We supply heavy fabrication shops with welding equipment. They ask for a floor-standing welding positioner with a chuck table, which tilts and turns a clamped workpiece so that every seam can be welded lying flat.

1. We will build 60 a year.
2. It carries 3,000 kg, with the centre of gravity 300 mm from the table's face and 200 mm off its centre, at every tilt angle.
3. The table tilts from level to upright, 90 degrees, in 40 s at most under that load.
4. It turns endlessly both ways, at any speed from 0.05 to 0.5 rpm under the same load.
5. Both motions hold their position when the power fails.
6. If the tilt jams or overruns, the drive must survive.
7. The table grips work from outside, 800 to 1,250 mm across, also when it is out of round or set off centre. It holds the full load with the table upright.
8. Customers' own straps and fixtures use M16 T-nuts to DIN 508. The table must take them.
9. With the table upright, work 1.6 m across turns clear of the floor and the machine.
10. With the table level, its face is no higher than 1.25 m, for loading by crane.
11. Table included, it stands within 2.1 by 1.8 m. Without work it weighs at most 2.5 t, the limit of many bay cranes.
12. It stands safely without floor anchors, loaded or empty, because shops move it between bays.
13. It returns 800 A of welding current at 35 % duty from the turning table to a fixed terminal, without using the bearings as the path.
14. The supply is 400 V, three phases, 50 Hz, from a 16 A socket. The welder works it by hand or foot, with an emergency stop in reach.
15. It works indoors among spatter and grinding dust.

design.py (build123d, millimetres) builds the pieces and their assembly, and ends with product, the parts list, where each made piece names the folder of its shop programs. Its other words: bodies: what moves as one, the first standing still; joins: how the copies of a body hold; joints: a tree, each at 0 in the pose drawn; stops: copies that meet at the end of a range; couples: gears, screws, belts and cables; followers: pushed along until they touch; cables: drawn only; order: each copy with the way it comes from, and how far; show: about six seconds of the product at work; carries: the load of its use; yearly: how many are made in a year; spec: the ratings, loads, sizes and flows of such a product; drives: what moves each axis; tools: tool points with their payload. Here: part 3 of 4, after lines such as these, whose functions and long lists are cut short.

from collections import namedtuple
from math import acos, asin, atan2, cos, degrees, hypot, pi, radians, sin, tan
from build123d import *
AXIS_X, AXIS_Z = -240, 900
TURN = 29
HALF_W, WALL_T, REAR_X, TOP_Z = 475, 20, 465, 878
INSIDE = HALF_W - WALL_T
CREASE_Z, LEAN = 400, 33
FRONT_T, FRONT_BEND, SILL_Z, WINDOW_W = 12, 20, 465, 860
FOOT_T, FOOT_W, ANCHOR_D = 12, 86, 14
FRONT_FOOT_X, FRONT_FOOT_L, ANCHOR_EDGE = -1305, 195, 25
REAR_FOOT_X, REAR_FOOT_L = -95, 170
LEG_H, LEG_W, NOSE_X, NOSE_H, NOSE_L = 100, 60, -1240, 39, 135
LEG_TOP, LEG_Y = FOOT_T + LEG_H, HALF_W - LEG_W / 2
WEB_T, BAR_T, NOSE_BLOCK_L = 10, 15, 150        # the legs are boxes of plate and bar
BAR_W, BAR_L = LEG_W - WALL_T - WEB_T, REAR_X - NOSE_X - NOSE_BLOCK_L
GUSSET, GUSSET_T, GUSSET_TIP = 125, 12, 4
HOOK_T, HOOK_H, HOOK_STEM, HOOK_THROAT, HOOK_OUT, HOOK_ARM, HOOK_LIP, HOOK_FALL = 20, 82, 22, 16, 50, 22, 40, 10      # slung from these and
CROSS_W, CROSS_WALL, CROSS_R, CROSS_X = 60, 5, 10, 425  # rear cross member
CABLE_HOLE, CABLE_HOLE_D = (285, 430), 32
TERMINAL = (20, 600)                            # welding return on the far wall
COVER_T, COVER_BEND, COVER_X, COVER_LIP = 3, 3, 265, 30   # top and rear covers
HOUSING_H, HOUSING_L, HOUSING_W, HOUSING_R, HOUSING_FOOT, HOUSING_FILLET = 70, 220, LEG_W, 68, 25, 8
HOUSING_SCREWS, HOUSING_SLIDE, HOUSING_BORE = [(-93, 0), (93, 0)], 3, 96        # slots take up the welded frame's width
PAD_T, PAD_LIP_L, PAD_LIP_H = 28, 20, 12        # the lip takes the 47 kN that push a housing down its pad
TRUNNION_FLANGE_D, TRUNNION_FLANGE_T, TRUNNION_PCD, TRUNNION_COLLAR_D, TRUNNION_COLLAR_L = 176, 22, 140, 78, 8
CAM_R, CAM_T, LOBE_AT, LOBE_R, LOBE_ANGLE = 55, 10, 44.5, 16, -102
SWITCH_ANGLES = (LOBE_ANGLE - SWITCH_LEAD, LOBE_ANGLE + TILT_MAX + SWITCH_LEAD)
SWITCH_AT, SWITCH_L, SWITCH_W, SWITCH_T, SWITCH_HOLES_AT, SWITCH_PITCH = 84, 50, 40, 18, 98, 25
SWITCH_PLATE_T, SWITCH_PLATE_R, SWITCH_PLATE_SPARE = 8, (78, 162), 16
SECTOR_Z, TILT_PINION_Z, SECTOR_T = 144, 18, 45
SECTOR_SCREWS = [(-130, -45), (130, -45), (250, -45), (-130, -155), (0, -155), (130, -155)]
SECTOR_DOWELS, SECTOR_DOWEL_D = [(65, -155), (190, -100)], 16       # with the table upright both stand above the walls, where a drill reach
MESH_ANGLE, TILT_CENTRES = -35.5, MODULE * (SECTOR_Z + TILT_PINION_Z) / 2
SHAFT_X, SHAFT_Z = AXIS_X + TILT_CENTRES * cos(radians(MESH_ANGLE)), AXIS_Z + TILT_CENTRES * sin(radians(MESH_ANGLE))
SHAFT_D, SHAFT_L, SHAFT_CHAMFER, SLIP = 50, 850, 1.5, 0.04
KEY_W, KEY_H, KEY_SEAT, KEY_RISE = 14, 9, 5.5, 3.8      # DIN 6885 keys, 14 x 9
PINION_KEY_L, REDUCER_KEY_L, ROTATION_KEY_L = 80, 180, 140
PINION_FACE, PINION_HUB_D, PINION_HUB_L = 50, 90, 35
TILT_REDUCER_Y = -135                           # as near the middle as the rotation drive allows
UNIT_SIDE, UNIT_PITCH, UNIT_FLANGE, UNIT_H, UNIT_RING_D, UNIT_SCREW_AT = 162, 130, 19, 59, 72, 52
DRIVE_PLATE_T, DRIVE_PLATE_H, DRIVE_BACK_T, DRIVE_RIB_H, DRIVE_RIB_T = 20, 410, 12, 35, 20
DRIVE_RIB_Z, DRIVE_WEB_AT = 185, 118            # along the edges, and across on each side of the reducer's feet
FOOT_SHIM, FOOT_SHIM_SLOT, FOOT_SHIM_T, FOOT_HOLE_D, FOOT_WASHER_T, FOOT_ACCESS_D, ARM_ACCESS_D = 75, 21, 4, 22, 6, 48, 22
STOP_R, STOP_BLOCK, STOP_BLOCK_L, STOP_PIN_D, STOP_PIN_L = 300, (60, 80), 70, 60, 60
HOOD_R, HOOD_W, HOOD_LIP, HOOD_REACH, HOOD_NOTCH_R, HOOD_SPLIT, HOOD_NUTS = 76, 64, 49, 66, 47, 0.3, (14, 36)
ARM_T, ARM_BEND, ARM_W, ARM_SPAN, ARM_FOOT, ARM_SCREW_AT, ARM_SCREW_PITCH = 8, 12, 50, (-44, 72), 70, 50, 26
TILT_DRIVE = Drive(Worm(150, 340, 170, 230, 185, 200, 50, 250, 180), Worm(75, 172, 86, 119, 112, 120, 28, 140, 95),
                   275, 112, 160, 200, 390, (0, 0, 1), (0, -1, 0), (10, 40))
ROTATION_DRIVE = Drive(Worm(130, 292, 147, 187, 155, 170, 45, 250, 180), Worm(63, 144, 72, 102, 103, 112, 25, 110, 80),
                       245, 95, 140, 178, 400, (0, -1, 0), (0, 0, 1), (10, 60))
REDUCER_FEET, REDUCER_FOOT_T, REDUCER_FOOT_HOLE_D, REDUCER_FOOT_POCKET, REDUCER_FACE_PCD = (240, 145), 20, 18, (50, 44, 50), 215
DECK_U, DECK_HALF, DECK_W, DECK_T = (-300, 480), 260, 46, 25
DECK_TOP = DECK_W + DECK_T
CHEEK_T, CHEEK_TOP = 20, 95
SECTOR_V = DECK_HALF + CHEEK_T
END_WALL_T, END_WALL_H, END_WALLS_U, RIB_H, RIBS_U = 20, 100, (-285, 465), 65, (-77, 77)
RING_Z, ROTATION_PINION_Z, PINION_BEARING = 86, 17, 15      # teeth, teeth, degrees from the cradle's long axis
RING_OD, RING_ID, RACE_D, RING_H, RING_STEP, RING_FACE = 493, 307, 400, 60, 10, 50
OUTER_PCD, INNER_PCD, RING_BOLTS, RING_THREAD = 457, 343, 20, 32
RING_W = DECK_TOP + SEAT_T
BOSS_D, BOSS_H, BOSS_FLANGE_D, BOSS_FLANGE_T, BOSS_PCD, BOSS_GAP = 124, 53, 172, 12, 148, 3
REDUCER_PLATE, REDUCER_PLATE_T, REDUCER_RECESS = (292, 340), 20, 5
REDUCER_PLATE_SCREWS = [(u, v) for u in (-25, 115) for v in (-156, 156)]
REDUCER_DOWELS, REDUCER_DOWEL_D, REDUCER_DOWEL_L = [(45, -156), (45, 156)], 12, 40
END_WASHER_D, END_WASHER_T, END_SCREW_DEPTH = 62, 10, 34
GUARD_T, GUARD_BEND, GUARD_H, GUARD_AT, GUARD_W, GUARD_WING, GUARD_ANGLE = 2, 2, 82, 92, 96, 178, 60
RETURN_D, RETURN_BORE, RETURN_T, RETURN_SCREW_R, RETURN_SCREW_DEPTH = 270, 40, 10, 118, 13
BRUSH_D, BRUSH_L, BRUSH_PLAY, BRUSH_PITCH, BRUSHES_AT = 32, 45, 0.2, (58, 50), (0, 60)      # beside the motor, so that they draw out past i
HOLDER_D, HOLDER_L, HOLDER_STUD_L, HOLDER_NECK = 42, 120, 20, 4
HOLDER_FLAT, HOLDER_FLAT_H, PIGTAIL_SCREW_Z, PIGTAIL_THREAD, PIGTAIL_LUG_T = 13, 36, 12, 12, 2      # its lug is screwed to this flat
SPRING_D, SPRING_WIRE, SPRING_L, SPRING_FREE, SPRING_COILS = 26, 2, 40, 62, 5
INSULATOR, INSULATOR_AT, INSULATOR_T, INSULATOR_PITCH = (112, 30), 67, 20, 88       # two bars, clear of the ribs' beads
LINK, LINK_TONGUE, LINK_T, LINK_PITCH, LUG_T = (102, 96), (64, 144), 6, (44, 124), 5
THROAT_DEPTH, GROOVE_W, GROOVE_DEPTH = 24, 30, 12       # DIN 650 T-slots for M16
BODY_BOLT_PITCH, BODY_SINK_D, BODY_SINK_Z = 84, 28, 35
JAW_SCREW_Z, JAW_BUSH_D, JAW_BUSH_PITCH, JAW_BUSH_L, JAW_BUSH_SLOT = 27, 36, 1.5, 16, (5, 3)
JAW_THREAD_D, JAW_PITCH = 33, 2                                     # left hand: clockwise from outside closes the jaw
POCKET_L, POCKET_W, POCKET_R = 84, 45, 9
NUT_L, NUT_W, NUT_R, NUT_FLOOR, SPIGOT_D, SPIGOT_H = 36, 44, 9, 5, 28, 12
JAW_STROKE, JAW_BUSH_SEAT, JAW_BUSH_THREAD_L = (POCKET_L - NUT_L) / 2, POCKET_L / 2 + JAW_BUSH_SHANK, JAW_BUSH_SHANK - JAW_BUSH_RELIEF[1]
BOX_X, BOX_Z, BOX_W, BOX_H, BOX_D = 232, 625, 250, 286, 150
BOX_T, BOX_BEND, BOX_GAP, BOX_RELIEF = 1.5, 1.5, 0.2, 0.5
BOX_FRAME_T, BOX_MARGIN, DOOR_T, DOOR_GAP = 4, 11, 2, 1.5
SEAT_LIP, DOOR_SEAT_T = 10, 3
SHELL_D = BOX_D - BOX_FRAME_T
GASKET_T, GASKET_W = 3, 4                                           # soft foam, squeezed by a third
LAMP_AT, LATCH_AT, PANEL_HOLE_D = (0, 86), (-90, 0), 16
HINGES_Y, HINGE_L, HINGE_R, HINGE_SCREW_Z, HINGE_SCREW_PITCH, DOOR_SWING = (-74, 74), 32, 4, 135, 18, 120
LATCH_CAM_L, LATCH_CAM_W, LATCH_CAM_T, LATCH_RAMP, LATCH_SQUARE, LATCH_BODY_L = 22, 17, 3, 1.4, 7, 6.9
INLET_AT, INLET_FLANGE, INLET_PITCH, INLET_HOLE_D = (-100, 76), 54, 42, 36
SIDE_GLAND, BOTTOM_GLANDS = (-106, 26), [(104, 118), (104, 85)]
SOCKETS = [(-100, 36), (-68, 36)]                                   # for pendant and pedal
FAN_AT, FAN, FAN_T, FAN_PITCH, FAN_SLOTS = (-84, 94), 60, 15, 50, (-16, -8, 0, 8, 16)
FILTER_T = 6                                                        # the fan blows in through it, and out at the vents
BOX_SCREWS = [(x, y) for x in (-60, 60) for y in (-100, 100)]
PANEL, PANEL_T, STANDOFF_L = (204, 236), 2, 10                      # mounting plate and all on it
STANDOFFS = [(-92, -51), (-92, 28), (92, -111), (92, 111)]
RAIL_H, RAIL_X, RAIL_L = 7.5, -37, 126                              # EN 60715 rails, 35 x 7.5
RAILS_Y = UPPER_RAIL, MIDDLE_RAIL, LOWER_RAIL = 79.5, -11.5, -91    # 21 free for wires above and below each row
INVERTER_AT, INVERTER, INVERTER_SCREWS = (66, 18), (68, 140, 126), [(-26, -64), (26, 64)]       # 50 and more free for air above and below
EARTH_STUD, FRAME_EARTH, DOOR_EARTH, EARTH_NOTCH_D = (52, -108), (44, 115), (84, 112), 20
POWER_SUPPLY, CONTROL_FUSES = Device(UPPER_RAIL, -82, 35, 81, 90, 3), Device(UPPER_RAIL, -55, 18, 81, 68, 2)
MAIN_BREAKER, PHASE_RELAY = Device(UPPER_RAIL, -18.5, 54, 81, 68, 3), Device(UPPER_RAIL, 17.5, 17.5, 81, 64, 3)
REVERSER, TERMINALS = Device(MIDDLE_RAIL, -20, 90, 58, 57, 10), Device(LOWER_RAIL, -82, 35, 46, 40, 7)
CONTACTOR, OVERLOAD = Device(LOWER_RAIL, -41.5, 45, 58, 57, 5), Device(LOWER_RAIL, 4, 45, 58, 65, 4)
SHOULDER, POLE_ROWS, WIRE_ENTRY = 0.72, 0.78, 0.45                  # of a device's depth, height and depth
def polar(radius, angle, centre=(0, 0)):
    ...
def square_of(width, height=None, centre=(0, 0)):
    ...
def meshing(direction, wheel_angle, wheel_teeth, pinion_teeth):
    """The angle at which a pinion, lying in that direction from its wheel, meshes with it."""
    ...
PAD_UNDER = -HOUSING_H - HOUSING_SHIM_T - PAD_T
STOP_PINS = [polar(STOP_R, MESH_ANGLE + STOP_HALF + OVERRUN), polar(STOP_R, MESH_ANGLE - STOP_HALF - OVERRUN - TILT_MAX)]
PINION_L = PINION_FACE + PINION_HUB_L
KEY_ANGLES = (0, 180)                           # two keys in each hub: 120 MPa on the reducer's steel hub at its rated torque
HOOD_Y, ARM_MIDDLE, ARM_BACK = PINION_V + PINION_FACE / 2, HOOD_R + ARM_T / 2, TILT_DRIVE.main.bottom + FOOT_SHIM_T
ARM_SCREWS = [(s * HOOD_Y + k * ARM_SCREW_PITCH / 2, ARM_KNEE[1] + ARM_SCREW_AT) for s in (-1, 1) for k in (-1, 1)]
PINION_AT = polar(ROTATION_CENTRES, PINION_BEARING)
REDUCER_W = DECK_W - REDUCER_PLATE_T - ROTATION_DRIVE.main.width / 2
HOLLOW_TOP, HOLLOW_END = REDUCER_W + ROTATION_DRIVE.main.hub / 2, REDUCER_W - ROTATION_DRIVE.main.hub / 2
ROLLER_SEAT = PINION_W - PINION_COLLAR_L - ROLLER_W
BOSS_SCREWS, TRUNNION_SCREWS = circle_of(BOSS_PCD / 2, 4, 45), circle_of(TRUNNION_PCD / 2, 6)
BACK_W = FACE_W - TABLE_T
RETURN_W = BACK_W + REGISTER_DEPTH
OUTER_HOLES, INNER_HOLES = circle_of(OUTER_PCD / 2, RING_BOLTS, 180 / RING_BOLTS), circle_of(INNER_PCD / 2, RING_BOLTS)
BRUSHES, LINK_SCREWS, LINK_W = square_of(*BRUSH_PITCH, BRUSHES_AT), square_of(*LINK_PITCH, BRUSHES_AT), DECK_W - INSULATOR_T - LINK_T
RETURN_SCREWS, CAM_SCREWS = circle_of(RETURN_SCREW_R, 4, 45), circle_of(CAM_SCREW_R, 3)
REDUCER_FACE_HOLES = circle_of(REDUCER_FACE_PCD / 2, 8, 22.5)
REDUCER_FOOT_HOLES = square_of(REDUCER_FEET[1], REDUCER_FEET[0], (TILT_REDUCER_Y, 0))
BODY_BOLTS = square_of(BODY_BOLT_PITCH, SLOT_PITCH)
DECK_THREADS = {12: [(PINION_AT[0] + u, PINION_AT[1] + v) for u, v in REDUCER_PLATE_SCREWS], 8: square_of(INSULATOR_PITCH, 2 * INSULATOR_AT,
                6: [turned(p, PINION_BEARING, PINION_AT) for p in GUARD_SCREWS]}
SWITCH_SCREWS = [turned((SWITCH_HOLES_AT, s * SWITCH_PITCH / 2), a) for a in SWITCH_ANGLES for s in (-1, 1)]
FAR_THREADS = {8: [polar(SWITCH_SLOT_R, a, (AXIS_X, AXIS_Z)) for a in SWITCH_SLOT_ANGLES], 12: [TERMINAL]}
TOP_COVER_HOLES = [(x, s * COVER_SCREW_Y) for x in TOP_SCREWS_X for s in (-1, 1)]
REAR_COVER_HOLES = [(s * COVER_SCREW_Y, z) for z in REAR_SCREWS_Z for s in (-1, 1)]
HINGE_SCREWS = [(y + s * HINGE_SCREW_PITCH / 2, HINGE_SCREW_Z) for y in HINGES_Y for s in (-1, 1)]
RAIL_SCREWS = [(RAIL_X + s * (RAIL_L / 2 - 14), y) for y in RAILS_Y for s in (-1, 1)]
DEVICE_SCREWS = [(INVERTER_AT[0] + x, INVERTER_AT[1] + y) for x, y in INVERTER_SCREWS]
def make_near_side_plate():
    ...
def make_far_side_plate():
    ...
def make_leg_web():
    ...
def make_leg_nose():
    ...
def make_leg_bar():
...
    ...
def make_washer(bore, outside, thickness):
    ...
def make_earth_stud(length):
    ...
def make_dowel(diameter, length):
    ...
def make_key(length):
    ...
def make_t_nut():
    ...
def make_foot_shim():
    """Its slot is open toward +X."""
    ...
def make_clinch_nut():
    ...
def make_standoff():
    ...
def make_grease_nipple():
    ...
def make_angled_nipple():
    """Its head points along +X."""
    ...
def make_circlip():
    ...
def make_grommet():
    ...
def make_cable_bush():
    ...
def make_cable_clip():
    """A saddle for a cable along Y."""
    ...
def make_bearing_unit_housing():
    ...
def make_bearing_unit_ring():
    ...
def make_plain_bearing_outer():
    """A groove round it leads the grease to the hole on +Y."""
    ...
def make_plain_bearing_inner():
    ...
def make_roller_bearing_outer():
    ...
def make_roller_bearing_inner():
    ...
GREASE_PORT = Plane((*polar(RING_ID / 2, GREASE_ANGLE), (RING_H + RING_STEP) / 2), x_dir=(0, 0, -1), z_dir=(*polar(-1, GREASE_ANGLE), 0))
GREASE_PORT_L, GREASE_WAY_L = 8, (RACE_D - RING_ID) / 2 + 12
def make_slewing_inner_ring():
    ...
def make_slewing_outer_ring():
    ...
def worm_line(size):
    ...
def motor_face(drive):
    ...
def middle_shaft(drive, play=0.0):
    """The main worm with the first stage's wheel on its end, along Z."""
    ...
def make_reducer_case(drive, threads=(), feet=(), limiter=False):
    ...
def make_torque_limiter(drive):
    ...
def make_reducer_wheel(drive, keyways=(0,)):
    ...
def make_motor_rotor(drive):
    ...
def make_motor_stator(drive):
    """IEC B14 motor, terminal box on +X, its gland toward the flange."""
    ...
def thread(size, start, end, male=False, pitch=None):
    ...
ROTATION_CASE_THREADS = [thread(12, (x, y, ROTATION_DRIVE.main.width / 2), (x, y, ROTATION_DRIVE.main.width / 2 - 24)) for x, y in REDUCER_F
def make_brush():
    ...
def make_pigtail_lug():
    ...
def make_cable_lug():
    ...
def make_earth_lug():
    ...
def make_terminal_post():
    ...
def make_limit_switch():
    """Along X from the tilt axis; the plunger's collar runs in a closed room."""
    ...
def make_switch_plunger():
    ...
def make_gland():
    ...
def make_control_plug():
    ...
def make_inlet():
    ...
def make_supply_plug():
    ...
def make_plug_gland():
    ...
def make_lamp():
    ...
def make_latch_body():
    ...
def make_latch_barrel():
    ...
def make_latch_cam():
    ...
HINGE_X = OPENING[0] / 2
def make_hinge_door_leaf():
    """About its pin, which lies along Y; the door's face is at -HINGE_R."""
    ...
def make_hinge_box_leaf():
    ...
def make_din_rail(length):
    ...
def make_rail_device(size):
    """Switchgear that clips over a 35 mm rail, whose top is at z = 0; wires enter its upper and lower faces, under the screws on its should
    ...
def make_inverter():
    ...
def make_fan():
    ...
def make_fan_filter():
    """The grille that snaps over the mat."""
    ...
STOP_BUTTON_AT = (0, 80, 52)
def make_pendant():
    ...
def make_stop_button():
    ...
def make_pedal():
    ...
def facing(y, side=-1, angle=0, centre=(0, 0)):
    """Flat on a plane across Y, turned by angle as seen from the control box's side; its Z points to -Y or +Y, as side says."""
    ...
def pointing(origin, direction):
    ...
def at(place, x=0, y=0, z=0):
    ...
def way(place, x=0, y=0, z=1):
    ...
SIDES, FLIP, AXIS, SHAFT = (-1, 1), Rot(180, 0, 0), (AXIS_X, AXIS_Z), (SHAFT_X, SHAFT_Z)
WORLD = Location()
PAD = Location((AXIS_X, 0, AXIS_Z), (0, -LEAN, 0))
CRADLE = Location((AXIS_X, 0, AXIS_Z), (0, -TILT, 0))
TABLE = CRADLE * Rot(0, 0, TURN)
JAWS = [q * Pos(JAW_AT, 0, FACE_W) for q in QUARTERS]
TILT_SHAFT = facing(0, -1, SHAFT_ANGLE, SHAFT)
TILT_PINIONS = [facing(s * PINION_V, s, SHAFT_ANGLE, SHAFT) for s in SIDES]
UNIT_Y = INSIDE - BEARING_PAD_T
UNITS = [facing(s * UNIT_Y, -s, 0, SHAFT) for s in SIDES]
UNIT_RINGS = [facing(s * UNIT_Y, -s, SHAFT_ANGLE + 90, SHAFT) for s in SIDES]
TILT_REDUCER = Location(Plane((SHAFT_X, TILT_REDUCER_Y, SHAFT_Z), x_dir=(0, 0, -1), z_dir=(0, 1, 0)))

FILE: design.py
TILT_MOTOR = TILT_REDUCER * motor_face(TILT_DRIVE) * Rot(0, 0, -90)
DRIVE_PLATE = Location(Plane((SHAFT_X + ARM_BACK, 0, SHAFT_Z), x_dir=(0, 1, 0), z_dir=(1, 0, 0)))
DRIVE_BOX = DRIVE_PLATE * Pos(0, 0, DRIVE_PLATE_T)
REDUCER_FOOT_TOPS = [DRIVE_PLATE * Pos(y, z, -FOOT_SHIM_T - REDUCER_FOOT_T) * FLIP for y, z in REDUCER_FOOT_HOLES]
HOODS = [facing(s * HOOD_Y, side, MESH_ANGLE, SHAFT) for s in SIDES for side in SIDES]
PINION_SHAFT = CRADLE * Pos(*PINION_AT) * Rot(0, 0, meshing(PINION_BEARING, TURN, RING_Z, ROTATION_PINION_Z))
ROTATION_REDUCER = CRADLE * Pos(*PINION_AT, REDUCER_W) * Rot(0, 0, -90)
ROTATION_MOTOR = ROTATION_REDUCER * motor_face(ROTATION_DRIVE) * Rot(0, 0, 180)
UNDER_DECK = CRADLE * Pos(*PINION_AT, DECK_W - REDUCER_PLATE_T)
SECTORS = [CRADLE * facing(-SECTOR_V), CRADLE * facing(SECTOR_V + SECTOR_T)]
SECTOR_FACES = [(s, s * (SECTOR_V + SECTOR_T)) for s in SIDES]
TRUNNIONS = [CRADLE * facing(s * SECTOR_V, s, LOBE_ANGLE) for s in SIDES]
HOUSINGS = [facing(s * LEG_Y, s, LEAN + 180 * (s > 0), AXIS) for s in SIDES]
SWITCH_Y = HALF_W + SWITCH_PLATE_T
SWITCHES = [facing(SWITCH_Y + SWITCH_T, -1, a, AXIS) for a in SWITCH_ANGLES]
INNER_LUG = CRADLE * Pos(*BRUSHES_AT, LINK_W) * Rot(0, 0, 90) * FLIP
HOLDERS = [CRADLE * Pos(u, v, LINK_W + LINK_T) * Rot(0, 0, 180 if v < BRUSHES_AT[1] else 90 if u < BRUSHES_AT[0] else -90) for u, v in BRUSHES]
PIGTAIL_LUGS = [place * Location(Plane((0, HOLDER_FLAT, PIGTAIL_SCREW_Z), x_dir=(0, 0, 1), z_dir=(0, 1, 0))) for place in HOLDERS]
RING_NIPPLE = CRADLE * Pos(0, 0, RING_W) * Location(GREASE_PORT)
POST = facing(HALF_W, 1, 180, TERMINAL)
OUTER_LUG = POST * Pos(0, 0, 40)
REAR = Location(Plane((REAR_X, 0, 0), x_dir=(0, 1, 0), z_dir=(1, 0, 0)))
BOX = facing(-HALF_W, -1, 0, (BOX_X, BOX_Z))
DOOR_FACE = BOX * Pos(0, 0, BOX_D)
LATCH = DOOR_FACE * Pos(*LATCH_AT)
HINGES = [DOOR_FACE * Pos(HINGE_X, y, HINGE_R) for y in HINGES_Y]
PANEL_FACE = BOX * Pos(0, 0, STANDOFF_L + PANEL_T)
EARTH_POSTS = [PANEL_FACE * Pos(*EARTH_STUD), DOOR_FACE * Pos(*DOOR_EARTH, -DOOR_T) * Rot(0, 0, -90) * FLIP, BOX * Pos(*FRAME_EARTH, BOX_T)]
CABLE_BUSHES = [*[place * Pos(0, 0, -CHEEK_T) * FLIP for place in TRUNNIONS], *[place * Pos(0, 0, TRUNNION_END + k * CAM_T) for k, place in enumerate(TRUNNIONS)]]
CLIPS = [*[Location(Plane((FRONT_T, y, 370), x_dir=(0, 0, -1), z_dir=(1, 0, 0))) for y in (-220, 220)],
         *[facing(HALF_W, 1, angle, place) for place, angle in (((240, 560), 200), ((90, 770), 240))]]
PENDANT = REAR * Pos(-250, 660, COVER_T)        # hangs by its magnet on the rear cover
PEDAL = Pos(REAR_X + 130, -120, 0)


def box_side(side, point, out=0):
    """On the outside of the box's forward (-1) or rear (1) side."""
    return BOX * Location(Plane((side * (BOX_W / 2 + out), *point), x_dir=(0, 1, 0), z_dir=(side, 0, 0)))


def box_bottom(point):
    return BOX * Location(Plane((point[0], -BOX_H / 2, point[1]), x_dir=(1, 0, 0), z_dir=(0, -1, 0)))


def on_rail(device):
    return PANEL_FACE * Pos(device.x, device.rail, RAIL_H)


INLET = box_side(-1, INLET_AT)
GLANDS = [box_side(-1, SIDE_GLAND), *map(box_bottom, BOTTOM_GLANDS)]
CONTROL_PLUGS = [box_side(1, p) for p in SOCKETS]

if __name__ == "__main__":
    leg_web, leg_nose, leg_bar, gusset = make_leg_web(), make_leg_nose(), make_leg_bar(), make_gusset()
    front_foot, rear_foot, hook = make_front_foot(), make_rear_foot(), make_lifting_hook()
    bearing_pad, trunnion_pad, stop_block = make_bearing_pad(), make_trunnion_pad(), make_stop_block()
    housing, trunnion, sector, stop_pin = make_trunnion_housing(), make_trunnion(), make_sector(), make_stop_pin()
    plain_outer, plain_inner, reducer_key = make_plain_bearing_outer(), make_plain_bearing_inner(), make_key(REDUCER_KEY_L)
    tilt_pinion, pinion_key, unit_housing, unit_ring = make_tilt_pinion(), make_key(PINION_KEY_L), make_bearing_unit_housing(), make_bearing_unit_ring()
    cheek, end_wall, insulator, pigtail_lug = make_cheek(), make_end_wall(), make_insulator(), make_pigtail_lug()
    holder, spring, brush, lug = make_brush_holder(), make_brush_spring(), make_brush(), make_cable_lug()
    jaw_body, jaw, jaw_nut, jaw_screw, jaw_bush, t_nut = make_jaw_body(), make_jaw(), make_jaw_nut(), make_jaw_screw(), make_jaw_bush(), make_t_nut()
    switch, plunger, nipple, grommet = make_limit_switch(), make_switch_plunger(), make_grease_nipple(), make_grommet()
    gland, control_plug, clinch_nut, standoff = make_gland(), make_control_plug(), make_clinch_nut(), make_standoff()
    door_leaf, box_leaf = make_hinge_door_leaf(), make_hinge_box_leaf()
    rail, dowel_12, m8x12 = make_din_rail(RAIL_L), make_dowel(REDUCER_DOWEL_D, REDUCER_DOWEL_L), make_button_screw(8, 12)
    m16x40, m16x45, m16x50, m16x55, m16x65, m16x70, m16x80 = (make_cap_screw(16, n) for n in (40, 45, 50, 55, 65, 70, 80))
    m12x40, m12x25, m8x25, m8x30, m6x20, m5x25 = (make_cap_screw(*s) for s in ((12, 40), (12, 25), (8, 25), (8, 30), (6, 20), (5, 25)))

    m8x16, m6x12, m5x8, m4x6, m4x8, m4x12, m4x16 = (make_button_screw(*s) for s in ((8, 16), (6, 12), (5, 8), (4, 6), (4, 8), (4, 12), (4, 16)))
    sunk_m8, sunk_m12, set_m10x16, set_m10x10 = make_countersunk_screw(8, 20), make_countersunk_screw(12, 40), make_set_screw(10, 16), make_set_screw(10, 10)
    nut_m12, nut_m4, gland_nut, panel_nut = make_nut(12, 18, 10.8), make_nut(4, 7, 3.2), make_nut(20, 24, 5), make_nut(16, 19, 2.5)
    dowel_16, washer_m16, washer_m8, wide_washer = make_dowel(SECTOR_DOWEL_D, SECTOR_T + CHEEK_T), make_washer(17, 30, 3), make_washer(8.4, 16, 1.6), make_washer(8.4, 23, 4)
    rib, hood, arm, cable_bush, clip = make_cradle_rib(), make_hood_half(), make_hood_arm(), make_cable_bush(), make_cable_clip()
    lock_washer, earth_lug, nut_m6 = make_washer(6.4, 11, 1), make_earth_lug(), make_nut(6, 10, 5.2)
    drive_rib, drive_web, housing_shim, foot_shim = make_drive_rib(), make_drive_web(), make_housing_shim(), make_foot_shim()
    foot_washer, nut_m16 = make_washer(17, 40, FOOT_WASHER_T), make_nut(16, 24, 14.8)
    key_at = lambda shaft_d, z: Pos(shaft_d / 2 - KEY_SEAT, 0, z)
    inside_box, inside_door = Pos(0, 0, -BOX_T) * FLIP, Pos(0, 0, -DOOR_T) * FLIP

    assembly = Compound(children=[
        facing(-INSIDE) * make_near_side_plate(),  # Near side plate-1
        facing(HALF_W) * make_far_side_plate(),  # Far side plate-1
        *[facing(s * (INSIDE - BAR_W - WEB_T / 2) + WEB_T / 2) * leg_web for s in SIDES],  # Leg web
        *[facing(s * (INSIDE - BAR_W / 2) + BAR_W / 2) * leg_nose for s in SIDES],  # Leg nose
        *[Pos(REAR_X - BAR_L / 2, s * (INSIDE - BAR_W / 2), z) * leg_bar for s in SIDES for z in (FOOT_T + BAR_T / 2, LEG_TOP - BAR_T / 2)],  # Leg bar
        *[facing(s * (HALF_W - WALL_T / 2) + GUSSET_T / 2, -1, 0, (0, LEG_TOP)) * gusset for s in SIDES],  # Gusset
        *[Pos(FRONT_FOOT_X, s * LEG_Y) * front_foot for s in SIDES],  # Front foot
        *[Pos(REAR_FOOT_X, s * LEG_Y) * rear_foot for s in SIDES],  # Rear foot
        *[Location(Plane((REAR_X - (s > 0) * HOOK_T, s * HALF_W, TOP_Z), x_dir=(0, s, 0), z_dir=(s, 0, 0))) * hook for s in SIDES],  # Lifting hook
        *[facing(y, -1, 0, SHAFT) * bearing_pad for y in (-UNIT_Y, INSIDE)],  # Bearing pad
        *[PAD * Pos(0, s * LEG_Y, PAD_UNDER) * trunnion_pad for s in SIDES],  # Trunnion pad
        *[facing(s * (UNIT_Y - STOP_BLOCK_L / 2), -1, MESH_ANGLE, polar(STOP_R, MESH_ANGLE, AXIS)) * stop_block for s in SIDES],  # Stop block
        WORLD * make_front_wall(),  # Front wall-1
        Pos(CROSS_X, 0, FOOT_T + LEG_H / 2) * make_cross_member(),  # Cross member-1
        DRIVE_PLATE * make_drive_plate(),  # Drive plate-1
        *[DRIVE_BOX * Pos(0, s * DRIVE_RIB_Z) * drive_rib for s in SIDES],  # Drive rib
        *[DRIVE_BOX * Pos(TILT_REDUCER_Y + s * DRIVE_WEB_AT, 0) * Rot(0, 0, 90) * drive_web for s in SIDES],  # Drive web
        DRIVE_BOX * Pos(0, 0, DRIVE_RIB_H) * make_drive_back(),  # Drive back-1
        Pos(0, 0, TOP_Z) * make_top_cover(),  # Top cover-1
        REAR * make_rear_cover(),  # Rear cover-1
        *[Pos(x, y, TOP_Z + COVER_T) * m6x12 for x, y in TOP_COVER_HOLES],  # Top cover screw
        *[REAR * Pos(y, z, COVER_T) * m6x12 for y, z in REAR_COVER_HOLES],  # Rear cover screw
        *[facing(s * INSIDE, s, 0, CABLE_HOLE) * grommet for s in SIDES],  # Grommet
        *[place * clip for place in CLIPS],  # Cable clip

        TILT_REDUCER * make_reducer_case(TILT_DRIVE, feet=square_of(*REDUCER_FEET), limiter=True),  # Tilt reducer case-1
        TILT_SHAFT * Pos(0, 0, -TILT_REDUCER_Y) * make_reducer_wheel(TILT_DRIVE, KEY_ANGLES),  # Tilt reducer wheel-1
        TILT_REDUCER * worm_line(TILT_DRIVE.main) * middle_shaft(TILT_DRIVE),  # Tilt reducer worm-1
        TILT_REDUCER * worm_line(TILT_DRIVE.main) * Pos(0, 0, TILT_DRIVE.offset) * make_torque_limiter(TILT_DRIVE),  # Torque limiter-1
        TILT_MOTOR * make_motor_stator(TILT_DRIVE),  # Tilt motor stator-1
        TILT_MOTOR * make_motor_rotor(TILT_DRIVE),  # Tilt motor rotor-1
        *[DRIVE_PLATE * Pos(y, z) * Rot(0, 0, 90 if z < 0 else -90) * foot_shim for y, z in REDUCER_FOOT_HOLES],  # Foot shim
        *[DRIVE_BOX * Pos(y, z) * foot_washer for y, z in REDUCER_FOOT_HOLES],  # Foot washer
        *[DRIVE_BOX * Pos(y, z, FOOT_WASHER_T) * m16x80 for y, z in REDUCER_FOOT_HOLES],  # Tilt reducer screw
        *[place * washer_m16 for place in REDUCER_FOOT_TOPS],  # Tilt reducer washer
        *[place * Pos(0, 0, 3) * nut_m16 for place in REDUCER_FOOT_TOPS],  # Tilt reducer nut
        TILT_SHAFT * make_tilt_shaft(),  # Tilt shaft-1
        *[TILT_SHAFT * Rot(0, 0, angle) * key_at(SHAFT_D, -TILT_REDUCER_Y) * reducer_key for angle in KEY_ANGLES],  # Tilt reducer key
        *[place * Rot(0, 0, angle) * key_at(SHAFT_D, PINION_L / 2) * pinion_key for place in TILT_PINIONS for angle in KEY_ANGLES],  # Pinion key
        *[place * tilt_pinion for place in TILT_PINIONS],  # Tilt pinion
        *[place * pointing((SHAFT_D / 2 - KEY_SEAT + KEY_H + 16, 0, PINION_L - PINION_HUB_L / 2), (1, 0, 0)) * set_m10x16 for place in TILT_PINIONS],  # Pinion set screw
        *[place * unit_housing for place in UNITS],  # Bearing unit housing
        *[place * unit_ring for place in UNIT_RINGS],  # Bearing unit ring
        *[place * pointing(((SHAFT_D - SLIP) / 2 + 10, 0, UNIT_SCREW_AT), (1, 0, 0)) * set_m10x10 for place in UNIT_RINGS],  # Bearing set screw
        *[place * Pos(x, y, UNIT_FLANGE) * washer_m16 for place in UNITS for x, y in square_of(UNIT_PITCH)],  # Bearing unit washer
        *[place * Pos(x, y, UNIT_FLANGE + 3) * m16x45 for place in UNITS for x, y in square_of(UNIT_PITCH)],  # Bearing unit screw
        *[facing(s * HOOD_Y, -1, 0, SHAFT) * arm for s in SIDES],  # Hood arm
        *[DRIVE_PLATE * Pos(y, z, DRIVE_PLATE_T) * washer_m8 for y, z in ARM_SCREWS],  # Arm washer
        *[DRIVE_PLATE * Pos(y, z, DRIVE_PLATE_T + 1.6) * m8x30 for y, z in ARM_SCREWS],  # Arm screw
        *[place * hood for place in HOODS],  # Hood half
        *[place * pointing((HOOD_R - GUARD_T, y, 0), (-1, 0, 0)) * clinch_nut for place in HOODS for y in HOOD_NUTS],  # Hood nut
        *[place * pointing((HOOD_R + ARM_T, y, 0), (1, 0, 0)) * m4x12 for place in HOODS for y in HOOD_NUTS],  # Hood screw

        *[PAD * Pos(0, s * LEG_Y, PAD_UNDER + PAD_T) * Rot(0, 0, 180 * (s < 0)) * housing_shim for s in SIDES],  # Housing shim
        *[place * housing for place in HOUSINGS],  # Trunnion housing
        *[place * plain_outer for place in HOUSINGS],  # Trunnion bearing outer ring
        *[place * plain_inner for place in HOUSINGS],  # Trunnion bearing inner ring
        *[PAD * Pos(0, s * LEG_Y, HOUSING_R) * nipple for s in SIDES],  # Grease nipple
        *[PAD * Pos(x, s * LEG_Y + y, HOUSING_FOOT - HOUSING_H) * washer_m16 for s in SIDES for x, y in HOUSING_SCREWS],  # Housing washer
        *[PAD * Pos(x, s * LEG_Y + y, HOUSING_FOOT - HOUSING_H + 3) * m16x55 for s in SIDES for x, y in HOUSING_SCREWS],  # Housing screw
        facing(SWITCH_Y, -1, 0, AXIS) * make_switch_plate(),  # Switch plate-1
        *[facing(SWITCH_Y, 1, 0, p) * wide_washer for p in FAR_THREADS[8]],  # Switch plate washer
        *[facing(SWITCH_Y + 4, 1, 0, p) * m8x25 for p in FAR_THREADS[8]],  # Switch plate screw
        *[place * switch for place in SWITCHES],  # Limit switch
        *[place * plunger for place in SWITCHES],  # Switch plunger
        *[facing(SWITCH_Y + SWITCH_T, 1, 0, (AXIS_X + x, AXIS_Z + z)) * m5x25 for x, z in SWITCH_SCREWS],  # Switch screw
        POST * make_terminal_post(),  # Terminal post-1
        OUTER_LUG * Pos(0, 0, LUG_T) * m12x25,  # Terminal screw-1
        *[place * lug for place in (INNER_LUG, OUTER_LUG)],  # Cable lug

        CRADLE * Pos(0, 0, DECK_W) * make_deck(),  # Deck-1
        *[CRADLE * facing(y) * cheek for y in (-DECK_HALF, SECTOR_V)],  # Cheek
        *[CRADLE * Pos(u, 0, DECK_W - END_WALL_H / 2) * end_wall for u in END_WALLS_U],  # End wall
        *[CRADLE * Location(Plane((u - END_WALL_T / 2, 0, DECK_W), x_dir=(0, 1, 0), z_dir=(1, 0, 0))) * rib for u in RIBS_U],  # Cradle rib
        CRADLE * Pos(0, 0, DECK_TOP) * make_seat_ring(),  # Seat ring-1
        *[place * trunnion for place in TRUNNIONS],  # Trunnion
        *[place * Pos(x, y, TRUNNION_FLANGE_T) * m16x40 for place in TRUNNIONS for x, y in TRUNNION_SCREWS],  # Trunnion screw
        *[place * sector for place in SECTORS],  # Sector
        *[CRADLE * facing(y, s, 0, p) * m16x65 for s, y in SECTOR_FACES for p in SECTOR_SCREWS],  # Sector screw
        *[CRADLE * facing(y, -s, 0, p) * dowel_16 for s, y in SECTOR_FACES for p in SECTOR_DOWELS],  # Sector dowel
        *[CRADLE * facing(y, s, 0, p) * stop_pin for s, y in SECTOR_FACES for p in STOP_PINS],  # Stop pin
        TRUNNIONS[1] * Pos(0, 0, TRUNNION_END) * make_limit_cam(),  # Limit cam-1
        *[TRUNNIONS[1] * Pos(x, y, TRUNNION_END + CAM_T) * m6x20 for x, y in CAM_SCREWS],  # Cam screw
        *[place * cable_bush for place in CABLE_BUSHES],  # Cable bush

        CRADLE * Pos(*PINION_AT, DECK_W) * make_bearing_boss(),  # Bearing boss-1
        *[UNDER_DECK * Pos(u, v, REDUCER_PLATE_T + BOSS_FLANGE_T) * m12x25 for u, v in BOSS_SCREWS],  # Boss screw
        CRADLE * Pos(*PINION_AT, ROLLER_SEAT) * make_roller_bearing_outer(),  # Roller bearing outer ring-1
        PINION_SHAFT * Pos(0, 0, ROLLER_SEAT) * make_roller_bearing_inner(),  # Roller bearing inner ring-1
        PINION_SHAFT * Pos(0, 0, ROLLER_SEAT) * make_circlip(),  # Circlip-1
        PINION_SHAFT * make_pinion_shaft(),  # Pinion shaft-1
        PINION_SHAFT * key_at(ROTATION_DRIVE.main.bore, REDUCER_W) * make_key(ROTATION_KEY_L),  # Rotation key-1
        PINION_SHAFT * Pos(0, 0, HOLLOW_END - END_WASHER_T) * make_end_washer(),  # End washer-1
        PINION_SHAFT * Pos(0, 0, HOLLOW_END - END_WASHER_T) * FLIP * m16x40,  # End screw-1
        CRADLE * Pos(*PINION_AT, DECK_TOP) * Rot(0, 0, PINION_BEARING) * make_pinion_guard(),  # Pinion guard-1
        *[CRADLE * Pos(u, v, DECK_TOP + GUARD_T) * m6x12 for u, v in DECK_THREADS[6]],  # Guard screw
        ROTATION_REDUCER * make_reducer_case(ROTATION_DRIVE, ROTATION_CASE_THREADS),  # Rotation reducer case-1
        PINION_SHAFT * Pos(0, 0, REDUCER_W) * make_reducer_wheel(ROTATION_DRIVE),  # Rotation reducer wheel-1
        ROTATION_REDUCER * worm_line(ROTATION_DRIVE.main) * middle_shaft(ROTATION_DRIVE),  # Rotation reducer worm-1
        ROTATION_MOTOR * make_motor_stator(ROTATION_DRIVE),  # Rotation motor stator-1
        ROTATION_MOTOR * make_motor_rotor(ROTATION_DRIVE),  # Rotation motor rotor-1
        UNDER_DECK * make_reducer_plate(),  # Reducer plate-1
        *[UNDER_DECK * Pos(u, v, REDUCER_PLATE_T) * sunk_m12 for u, v in REDUCER_FACE_HOLES],  # Rotation reducer screw
        *[UNDER_DECK * Pos(u, v) * FLIP * m12x40 for u, v in REDUCER_PLATE_SCREWS],  # Reducer plate screw
        *[UNDER_DECK * Pos(u, v) * dowel_12 for u, v in REDUCER_DOWELS],  # Reducer dowel
        CRADLE * Pos(0, 0, RING_W) * make_slewing_inner_ring(),  # Slewing inner ring-1
        RING_NIPPLE * make_angled_nipple(),  # Ring nipple-1
        TABLE * Pos(0, 0, RING_W + RING_STEP) * make_slewing_outer_ring(),  # Slewing outer ring-1
        *[CRADLE * Pos(u, v, DECK_TOP) * FLIP * m16x50 for u, v in INNER_HOLES],  # Inner ring screw
        *[TABLE * Pos(x, y, RING_W + RING_STEP) * FLIP * m16x80 for x, y in OUTER_HOLES],  # Outer ring screw

        *[CRADLE * Pos(*BRUSHES_AT, DECK_W - INSULATOR_T) * Rot(0, 0, angle) * insulator for angle in (0, 180)],  # Insulator
        *[CRADLE * Pos(u, v, DECK_W - INSULATOR_T) * FLIP * washer_m8 for u, v in DECK_THREADS[8]],  # Insulator washer
        *[CRADLE * Pos(u, v, DECK_W - INSULATOR_T - 1.6) * FLIP * m8x30 for u, v in DECK_THREADS[8]],  # Insulator screw
        CRADLE * Pos(0, 0, LINK_W) * make_link_plate(),  # Link plate-1
        *[CRADLE * Pos(u, v, LINK_W) * FLIP * m6x20 for u, v in LINK_SCREWS],  # Link screw
        *[place * holder for place in HOLDERS],  # Brush holder
        *[place * Pos(0, 0, HOLDER_FLOOR) * spring for place in HOLDERS],  # Brush spring
        *[place * Pos(0, 0, HOLDER_FLOOR + SPRING_L) * brush for place in HOLDERS],  # Brush
        *[place * pigtail_lug for place in PIGTAIL_LUGS],  # Pigtail lug
        *[place * Pos(0, 0, PIGTAIL_LUG_T) * m8x12 for place in PIGTAIL_LUGS],  # Pigtail screw
        *[CRADLE * Pos(u, v, LINK_W) * FLIP * nut_m12 for u, v in BRUSHES],  # Holder nut
        CRADLE * Pos(*BRUSHES_AT, LINK_W + LINK_T) * m12x25,  # Lug screw-1
        INNER_LUG * Pos(0, 0, LUG_T) * nut_m12,  # Lug nut-1
        TABLE * Pos(0, 0, RETURN_W) * FLIP * make_return_ring(),  # Return ring-1
        *[TABLE * Pos(x, y, RETURN_W - RETURN_T) * FLIP * sunk_m8 for x, y in RETURN_SCREWS],  # Return ring screw

        TABLE * Pos(0, 0, BACK_W) * make_face_plate(),  # Face plate-1
        *[place * jaw_body for place in JAWS],  # Jaw body
        *[place * jaw for place in JAWS],  # Jaw
        *[place * jaw_nut for place in JAWS],  # Jaw nut
        *[place * Pos(0, 0, JAW_SCREW_Z) * Rot(0, 90, 0) * jaw_screw for place in JAWS],  # Jaw screw
        *[place * pointing((s * POCKET_L / 2, 0, JAW_SCREW_Z), (s, 0, 0)) * jaw_bush for place in JAWS for s in SIDES],  # Jaw bush
        *[place * Pos(x, y, -THROAT_DEPTH) * t_nut for place in JAWS for x, y in BODY_BOLTS],  # T nut
        *[place * Pos(x, y, BODY_SINK_Z) * m16x70 for place in JAWS for x, y in BODY_BOLTS],  # Jaw body screw

        BOX * make_box_shell(),  # Box shell-1
        BOX * Pos(0, 0, SHELL_D) * make_box_frame(),  # Box frame-1
        BOX * Pos(0, 0, SHELL_D - DOOR_SEAT_T) * make_door_seat(),  # Door seat-1
        *[BOX * Pos(x, y, BOX_T) * m8x16 for x, y in BOX_SCREWS],  # Box screw
        *[BOX * Pos(x, y) * standoff for x, y in STANDOFFS],  # Standoff
        *[box_side(1, p) * inside_box * clinch_nut for p in HINGE_SCREWS],  # Clinch nut
        DOOR_FACE * Pos(0, 0, -DOOR_T) * make_door(),  # Door-1
        DOOR_FACE * Pos(0, 0, -DOOR_T - GASKET_T) * make_door_gasket(),  # Door gasket-1
        *[place * door_leaf for place in HINGES],  # Hinge door leaf
        *[place * box_leaf for place in HINGES],  # Hinge box leaf
        *[box_side(1, p, BOX_T) * m4x6 for p in HINGE_SCREWS],  # Hinge screw
        DOOR_FACE * Pos(*LAMP_AT) * make_lamp(),  # Lamp-1
        LATCH * make_latch_body(),  # Latch body-1
        LATCH * make_latch_barrel(),  # Latch barrel-1
        *[DOOR_FACE * Pos(*p) * inside_door * panel_nut for p in (LAMP_AT, LATCH_AT)],  # Panel nut
        LATCH * Pos(0, 0, -LATCH_BODY_L - 0.1 - LATCH_CAM_T) * make_latch_cam(),  # Latch cam-1
        LATCH * Pos(0, 0, -LATCH_BODY_L - 0.1 - LATCH_CAM_T) * FLIP * m5x8,  # Latch screw-1
        INLET * make_inlet(),  # Inlet-1
        INLET * make_supply_plug(),  # Supply plug-1
        INLET * make_plug_gland(),  # Plug gland-1
        *[INLET * Pos(x, y, 5) * m4x12 for x, y in square_of(INLET_PITCH)],  # Inlet screw
        *[INLET * Pos(x, y) * inside_box * nut_m4 for x, y in square_of(INLET_PITCH)],  # Inlet nut
        *[place * gland for place in GLANDS],  # Gland
        *[place * control_plug for place in CONTROL_PLUGS],  # Control plug
        *[place * inside_box * gland_nut for place in GLANDS + CONTROL_PLUGS],  # Gland nut
        box_side(1, FAN_AT) * inside_box * make_fan(),  # Fan-1
        *[box_side(1, p, FILTER_T) * m4x16 for p in square_of(FAN_PITCH, centre=FAN_AT)],  # Fan screw
        box_side(1, FAN_AT) * make_fan_filter(),  # Fan filter-1
        BOX * Pos(0, 0, STANDOFF_L) * make_mounting_plate(),  # Mounting plate-1
        *[PANEL_FACE * Pos(x, y) * m5x8 for x, y in STANDOFFS],  # Plate screw
        *[BOX * Pos(x, y, STANDOFF_L) * FLIP * clinch_nut for x, y in RAIL_SCREWS + DEVICE_SCREWS],  # Plate nut
        *[PANEL_FACE * Pos(RAIL_X, y) * rail for y in RAILS_Y],  # Rail
        *[PANEL_FACE * Pos(x, y, 1) * m4x6 for x, y in RAIL_SCREWS],  # Rail screw
        PANEL_FACE * Pos(*INVERTER_AT) * make_inverter(),  # Inverter-1
        *[PANEL_FACE * Pos(x, y, 3) * m4x8 for x, y in DEVICE_SCREWS],  # Device screw
        EARTH_POSTS[0] * Pos(0, 0, -PANEL_T) * make_earth_stud(16),  # Earth stud-1
        EARTH_POSTS[1] * make_earth_stud(10),  # Door stud-1
        *[place * lock_washer for place in EARTH_POSTS],  # Earth lock washer
        *[place * Pos(0, 0, 1) * earth_lug for place in EARTH_POSTS],  # Earth lug
        *[place * Pos(0, 0, 2) * nut_m6 for place in EARTH_POSTS[:2]],  # Earth nut
        EARTH_POSTS[2] * Pos(0, 0, 2) * m6x12,  # Earth screw-1
        on_rail(MAIN_BREAKER) * make_rail_device(MAIN_BREAKER),  # Main breaker-1
        on_rail(CONTROL_FUSES) * make_rail_device(CONTROL_FUSES),  # Control fuses-1
        on_rail(POWER_SUPPLY) * make_rail_device(POWER_SUPPLY),  # Power supply-1
        on_rail(PHASE_RELAY) * make_rail_device(PHASE_RELAY),  # Phase relay-1
        on_rail(REVERSER) * make_rail_device(REVERSER),  # Reversing contactors-1

        on_rail(CONTACTOR) * make_rail_device(CONTACTOR),  # Contactor-1
        on_rail(OVERLOAD) * make_rail_device(OVERLOAD),  # Overload relay-1
        on_rail(TERMINALS) * make_rail_device(TERMINALS),  # Terminals-1
        PENDANT * make_pendant(),  # Pendant-1
        PENDANT * Pos(*STOP_BUTTON_AT) * make_stop_button(),  # Stop button-1
        PEDAL * make_pedal(),  # Pedal-1
    ])


# ---------------------------------------------------------------- the product
def copies(name, *numbers):
    return [f"{name}-{n}" for n in numbers]


def every(name, count=1, first=1):
    return copies(name, *range(first, first + count))


def made(material, finish, **more):
    return {"material": material, "finish": finish, **more}


def bought(name, finish, grams=None, material="steel", **more):
    return {"bought": name, "finish": finish, "material": material, **({"grams": grams} if grams else {}), **more}


def standard(name, finish="blackened steel"):
    return {"bought": name, "finish": finish}


def put(names, direction=None, travel=60):
    return {"put": [names] if isinstance(names, str) else names, **({"from": list(direction), "travel": travel} if direction else {})}


def along(direction, length):
    return [length * v for v in direction]


def brought(names, *moves):
    """Put in by several straight moves, each as (direction, length), from its place outward."""
    return {"put": [names] if isinstance(names, str) else names, "path": [along(*move) for move in moves]}


def hinge(name, on, moves, place, **more):
    return {"name": name, "type": "hinge", "on": on, "moves": moves, "at": at(place), "axis": way(place), **more}


def cable(diameter, finish, *points):
    """Points as (body, place, position, direction), position and direction in that place's own axes."""
    return {"d": diameter, "finish": finish,
            "through": [[body, at(place, *p), [round(v, 5) for v in Vector(way(place, *d)).normalized()]] for body, place, p, d in points]}


def wire(colour, start, end, height, *via, diameter=2.5):
    """A wire in the box. Each end lists points from its terminal outward; one that faces the door bows over at the height."""
    def bowed(points, toward):
        (x, y, _), direction = points[-1]
        run = Vector(toward[0] - x, toward[1] - y)
        bend = Vector(x, y, height) + run.normalized() * min(18, run.length / 2)
        return [*points, (tuple(bend), tuple(run))] if direction == Z else points

    out, back = bowed(start, (via[0] if via else end[-1])[0]), bowed(end, (via or start)[-1][0])
    if (Vector(out[-1][0]) - Vector(back[-1][0])).length < 4:
        back = end
    return cable(diameter, f"{colour} plastic", *[("frame", BOX, p, d) for p, d in [*out, *via, *[(p, along(d, -1)) for p, d in back[::-1]]]])


def pole(device, number, row):
    """A terminal in a device's upper (1) or lower (-1) face, and its wire's turn toward the door."""
    x, z = device.x + (number + 0.5 - device.poles / 2) * device.width / device.poles, STANDOFF_L + PANEL_T + RAIL_H + WIRE_ENTRY * device.depth
    return [((x, device.rail + row * (device.height / 2 - 3), z), (0, row, 0)), ((x, device.rail + row * (device.height / 2 + 8), z + 11), Z)]


BLUE, GREY, GOLD, BLACK = "#0a74ae paint", "#b4b8ba paint", "#bfa033 paint", "#232326 paint"
S235, S355, C45, CRMO, DC01 = "mild steel S235", "structural steel S355", "steel C45", "alloy steel 42CrMo4", "steel DC01"
TILT_UNIT = "double worm reducer 075/150, 400:1, torque limiter 150 N m in the first stage, steel hollow shaft with two keyways, with brake motor 2.2 kW 400 V and its thermal switch"
ROTATION_UNIT = "double worm reducer 063/130, 600:1, self-locking, with force-cooled brake motor 1.1 kW 400 V, brake 8 N m with its rectifier"
SLEWING_RING, BEARING_UNIT = "four-point ball slewing bearing 493x307x70, sealed, 86 teeth module 6", "flanged ball bearing unit UCFX10"
ROLLER_BEARING, PLAIN_BEARING = "spherical roller bearing BS2-2211-2RS 55x100x31, sealed, greased for life", "spherical plain bearing GE70ES-2RS 70x105x49"
LIMIT_SWITCH = "roller plunger limit switch 24 V 5 A"
HINGE, CAM_LOCK, PLUG = "stainless cabinet hinge 32", "quarter-turn cam lock 16", "industrial plug 400 V 16 A 3P+E"

PIECES = {
    "Near side plate": made(S355, BLUE), "Far side plate": made(S355, BLUE), "Leg web": made(S355, BLUE), "Leg nose": made(S355, BLUE),
    "Leg bar": made(S355, BLUE), "Gusset": made(S355, BLUE), "Front foot": made(S235, BLUE), "Rear foot": made(S235, BLUE),
    "Lifting hook": made(S355, BLUE), "Bearing pad": made(S355, BLUE), "Trunnion pad": made(S355, BLUE), "Stop block": made(S355, BLUE),
    "Front wall": made(S235, BLUE), "Cross member": made(S235, BLUE), "Drive plate": made(S235, BLUE),
    "Top cover": made(DC01, BLUE), "Rear cover": made(DC01, BLUE), "Hood half": made(DC01, BLUE), "Hood arm": made(S235, BLUE),
    "Tilt shaft": made(CRMO, "steel"), "Tilt pinion": made(CRMO, "blackened steel"), "Sector": made(CRMO, "blackened steel"),
    "Trunnion housing": made(S355, BLUE), "Trunnion": made(C45, BLUE),
    "Stop pin": made(CRMO, "blackened steel"), "Limit cam": made(S235, "zinc steel"), "Switch plate": made(S235, "zinc steel"),
    "Deck": made(S355, BLUE), "Cheek": made(S355, BLUE), "End wall": made(S235, BLUE), "Cradle rib": made(S355, BLUE),
    "Seat ring": made(S355, BLUE), "Bearing boss": made(S355, BLUE), "Pinion shaft": made(CRMO, "steel"), "End washer": made(S235, "zinc steel"),
    "Pinion guard": made(DC01, BLUE), "Reducer plate": made(S235, BLUE),
    "Insulator": made("phenolic laminate", "#7a4a22 plastic"), "Link plate": made("copper", "copper"), "Return ring": made("copper", "copper"),
    "Brush holder": made("brass C360", "brass", threads=[thread(12, (0, 0, -HOLDER_STUD_L), (0, 0, -HOLDER_NECK), True)]),
    "Brush spring": made("stainless steel 304", "stainless steel"),
    "Face plate": made(S355, GOLD, inside=BLACK),
    "Jaw body": made("ductile iron", "blackened steel", threads=[thread(JAW_BUSH_D, (s * JAW_BUSH_SEAT, 0, JAW_SCREW_Z), (s * POCKET_L / 2, 0, JAW_SCREW_Z), pitch=JAW_BUSH_PITCH) for s in SIDES]),
    "Jaw": made(CRMO, "steel"),
    # The nut is phosphated; its thread, the screw's shoulders and the guide are greased with MoS2 chuck paste.
    "Jaw nut": made(CRMO, "blackened steel", threads=[thread(JAW_THREAD_D, (-NUT_L / 2, 0, JAW_SCREW_Z), (NUT_L / 2, 0, JAW_SCREW_Z), pitch=JAW_PITCH)]),
    "Jaw screw": made(CRMO, "steel", threads=[thread(JAW_THREAD_D, (0, 0, -JAW_SCREW_SHOULDER), (0, 0, JAW_SCREW_SHOULDER), True, JAW_PITCH)]),
    "Jaw bush": made("ductile iron", "blackened steel", threads=[thread(JAW_BUSH_D, (0, 0, 0), (0, 0, JAW_BUSH_THREAD_L), True, JAW_BUSH_PITCH)]),
    "Box shell": made(DC01, GREY), "Box frame": made(DC01, GREY), "Door seat": made(DC01, GREY), "Door": made(DC01, GREY),
    "Door gasket": made("foam", "black foam"), "Mounting plate": made("galvanised steel DX51D", "zinc steel"),
    "Drive rib": made(S235, BLUE), "Drive web": made(S235, BLUE), "Drive back": made(S235, BLUE), "Housing shim": made(DC01, "steel"),

    "Tilt reducer case": bought(TILT_UNIT, "#1f62a8 paint", 57000, "cast iron"), "Torque limiter": bought(TILT_UNIT, "blackened steel", 500),
    "Tilt reducer wheel": bought(TILT_UNIT, "bronze", 24000), "Tilt reducer worm": bought(TILT_UNIT, "steel", 12000),
    "Tilt motor stator": bought(TILT_UNIT, "#6f7577 paint", 27000, "cast iron"), "Tilt motor rotor": bought(TILT_UNIT, "steel", 9000),
    "Rotation reducer case": bought(ROTATION_UNIT, "#1f62a8 paint", 33000, "cast iron", threads=ROTATION_CASE_THREADS),
    "Rotation reducer wheel": bought(ROTATION_UNIT, "bronze", 15000, "bronze"), "Rotation reducer worm": bought(ROTATION_UNIT, "steel", 7000),
    "Rotation motor stator": bought(ROTATION_UNIT, "#6f7577 paint", 19000, "cast iron"), "Rotation motor rotor": bought(ROTATION_UNIT, "steel", 5000),
    "Slewing inner ring": bought(SLEWING_RING, "steel", 24500, threads=[*[thread(16, (x, y, 0), (x, y, RING_THREAD)) for x, y in INNER_HOLES],
                                                                         thread(8, at(Location(GREASE_PORT)), at(Location(GREASE_PORT), 0, 0, -GREASE_PORT_L), pitch=1)]),
    "Slewing outer ring": bought(SLEWING_RING, "steel", 33500),
    "Bearing unit housing": bought(BEARING_UNIT, "#2f5d46 paint", 2900, "cast iron"),
    "Bearing unit ring": bought(BEARING_UNIT, "steel", 900, threads=[thread(10, (UNIT_RING_D / 2, 0, UNIT_SCREW_AT), (SHAFT_D / 2, 0, UNIT_SCREW_AT))]),
    "Roller bearing outer ring": bought(ROLLER_BEARING, "steel", 380), "Roller bearing inner ring": bought(ROLLER_BEARING, "steel", 570),
    "Trunnion bearing outer ring": bought(PLAIN_BEARING, "blackened steel", 720), "Trunnion bearing inner ring": bought(PLAIN_BEARING, "steel", 830),
    "Circlip": bought("circlip DIN 471 55x2", "blackened steel", material="spring steel", flexible=True),
    "Tilt reducer key": bought("parallel key DIN 6885 A 14x9x180", "steel"), "Pinion key": bought("parallel key DIN 6885 A 14x9x80", "steel"),
    "Rotation key": bought("parallel key DIN 6885 A 14x9x140", "steel"),
    "T nut": bought("T-slot nut DIN 508 M16x18", "blackened steel", threads=[thread(16, (0, 0, 10), (0, 0, -10))]),
    "Grease nipple": bought("grease nipple DIN 71412 A M8x1", "zinc steel", threads=[thread(8, (0, 0, 0), (0, 0, -6), True, 1)]),
    "Ring nipple": bought("angled grease nipple DIN 71412 C M8x1", "zinc steel", threads=[thread(8, (0, 0, 0), (0, 0, -6), True, 1)]),
    "Grommet": bought("rubber cable grommet 32", "black rubber", material="rubber"),
    "Cable bush": bought("slit rubber cable grommet for a bore of 36", "black rubber", material="rubber"), "Cable clip": bought("weld-on cable clip 8, closed over the cable", BLUE),
    "Fan filter": bought("dust filter 60 with washable mat and snap-on grille", "black plastic", 12, "ABS V0"),
    "Switch plate washer": bought("heavy washer DIN 6340 M8", "zinc steel"), "Foot washer": bought("heavy washer DIN 6340 M16", "zinc steel"),
    "Foot shim": bought("slotted machinery shims 75x75, slot 21, leaves of 0.05 to 2 packed to 4", "stainless steel", material="stainless steel 304"),
    "Door stud": bought("weld stud M6x10", "copper", threads=[thread(6, (0, 0, 0), (0, 0, 10), True)]),
    "Brush": bought("copper-graphite brush 32x45 200 A with pigtail 35 mm2", "#5a3a2c plastic", 180, "copper-graphite"),
    "Cable lug": bought("tubular cable lug 185 mm2 M12", "tin", 150, "copper"), "Pigtail lug": bought("tubular cable lug 35 mm2 M8", "tin", 14, "copper"),
    "Terminal post": bought("standoff insulator 40 M12 800 A", "#a52a1e plastic", 130, "bakelite", threads=[thread(12, (0, 0, 0), (0, 0, -16), True), thread(12, (0, 0, 40), (0, 0, 16))]),
    "Limit switch": bought(LIMIT_SWITCH, "#30343a plastic", 130, "zinc"), "Switch plunger": bought(LIMIT_SWITCH, "steel", 15),
    **{leaf: bought(HINGE, "stainless steel", material="stainless steel 304") for leaf in ("Hinge door leaf", "Hinge box leaf")},
    "Latch body": bought(CAM_LOCK, "chrome", material="zinc", threads=[thread(16, (0, 0, 0), (0, 0, -LATCH_BODY_L), True, 1)]),
    "Latch barrel": bought(CAM_LOCK, "chrome", material="zinc", threads=[thread(5, (0, 0, 0.1 - LATCH_BODY_L - LATCH_CAM_T), (0, 0, 9 - LATCH_BODY_L - LATCH_CAM_T))]),
    "Latch cam": bought("cam 22 with ramps, for a square of 7", "zinc steel"),
    "Earth lug": bought("ring lug M6 2.5 mm2", "tin", material="copper"), "Earth lock washer": bought("serrated lock washer DIN 6798 A 6.4", "zinc steel"),
    "Lamp": bought("panel lamp 16, red, 24 V 0.5 W", "#e0182d plastic", 12, "PC", threads=[thread(16, (0, 0, 0), (0, 0, -14), True, 1)]),
    "Panel nut": bought("panel nut M16x1", "zinc steel", threads=[thread(16, (0, 0, 0), (0, 0, 2.5), pitch=1)]),
    "Inlet": bought("panel inlet 400 V 16 A 3P+E", "#9aa0ac plastic", 110, "PA6"),
    "Supply plug": bought(PLUG, "#96343a plastic", 130, "PA6"), "Plug gland": bought(PLUG, "#2a2426 plastic", 20, "PA6"),
    "Gland": bought("cable gland M20x1.5", "black plastic", 12, "PA6", threads=[thread(20, (0, 0, 0), (0, 0, -9), True, 1.5)]),
    "Control plug": bought("circular panel socket with plug, 14 pins 24 V 5 A", "#4a4f4a paint", 70, "zinc", threads=[thread(20, (0, 0, 0), (0, 0, -9), True, 1.5)]),
    "Gland nut": bought("lock nut M20x1.5", "nickel", material="brass", threads=[thread(20, (0, 0, 0), (0, 0, 5), pitch=1.5)]),
    "Fan": bought("fan 60x15 24 V 2 W", "black plastic", 45, "PBT-GF30", threads=[thread(4, (x, y, 0), (x, y, FAN_T)) for x, y in square_of(FAN_PITCH)]),
    "Rail": bought(f"rail EN 60715 35x7.5x{RAIL_L}", "zinc steel"),
    "Inverter": bought("frequency inverter 400 V 1.5 kW 4.1 A", "#33363a plastic", 1100, "PC-ABS V0"),
    "Main breaker": bought("circuit breaker 3P 400 V D16 A, rail clip", "#e4e4df plastic", 330, "PA6 V0"),
    "Control fuses": bought("two fuse terminals 500 V with fuses T1 A, rail clip", "#e4e4df plastic", 60, "PA6 V0"),
    "Power supply": bought("power supply 400 V to 24 V DC 30 W, rail clip", "#8d9296 plastic", 220, "PC V0"),
    "Phase relay": bought("phase sequence and phase failure relay 400 V, contact 5 A, rail clip", "#e4e4df plastic", 80, "PC V0"),
    "Contactor": bought("contactor 400 V 9 A AC-3, coil 24 V DC 3 W, one make contact, rail clip", "#d6d7d2 plastic", 220, "PA6 V0"),
    "Reversing contactors": bought("reversing contactor pair 400 V 9 A AC-3, mechanically interlocked, coils 24 V DC 3 W, a break contact each, rail clip", "#d6d7d2 plastic", 450, "PA6 V0"),
    "Overload relay": bought("thermal overload relay 400 V 3.7 to 5.5 A, class 10A, break contact, on a base with rail clip", "#33363a plastic", 190, "PA6 V0"),
    "Terminals": bought("terminal strip 7 x 2.5 mm2 400 V 24 A, rail clip", "#7d8388 plastic", 60, "PA6 V0"),
    "Pendant": bought("hand pendant 24 V with buttons, speed potentiometer, display and magnet back 150 N", "#e2b007 plastic", 650, "ABS",
                      threads=[thread(22, STOP_BUTTON_AT, Vector(STOP_BUTTON_AT) - (0, 0, 16), pitch=1.5)]),
    "Stop button": bought("emergency stop button 22, latching, 24 V 5 A", "#d01818 plastic", 40, "PA6", threads=[thread(22, (0, 0, 0), (0, 0, -12), True, 1.5)]),
    "Pedal": bought("foot switch 24 V 5 A", "#3a3d40 paint", 450, "aluminium"),
    # The screws of drives, cradle and table are of class 10.9 or better, and go in with threadlocker; the jaw bodies' screws go in oiled, with 290 N m.
    "Tilt reducer screw": standard("ISO4762 M16x80"), "Tilt reducer nut": standard("ISO4032 M16"), "Tilt reducer washer": standard("ISO7089 M16", "zinc steel"),
    "Bearing unit screw": standard("ISO4762 M16x45"), "End screw": standard("ISO4762 M16x40"),
    "Housing screw": standard("ISO4762 M16x55"), "Trunnion screw": standard("ISO4762 M16x40"), "Inner ring screw": standard("ISO4762 M16x50"),
    "Sector screw": standard("ISO4762 M16x65"), "Jaw body screw": standard("ISO4762 M16x70", "steel"), "Outer ring screw": standard("ISO4762 M16x80"),
    "Reducer plate screw": standard("ISO4762 M12x40"), "Boss screw": standard("ISO4762 M12x25"), "Arm screw": standard("ISO4762 M8x30"), "Link screw": standard("ISO4762 M6x20"),
    "Switch plate screw": standard("ISO4762 M8x25"), "Insulator screw": standard("ISO4762 M8x30"), "Cam screw": standard("ISO4762 M6x20"),
    "Switch screw": standard("ISO4762 M5x25"), "Rotation reducer screw": standard("ISO10642 M12x40"), "Return ring screw": standard("ISO10642 M8x20"),
    "Pinion set screw": standard("ISO4026 M10x16"), "Bearing set screw": standard("ISO4026 M10x10"),
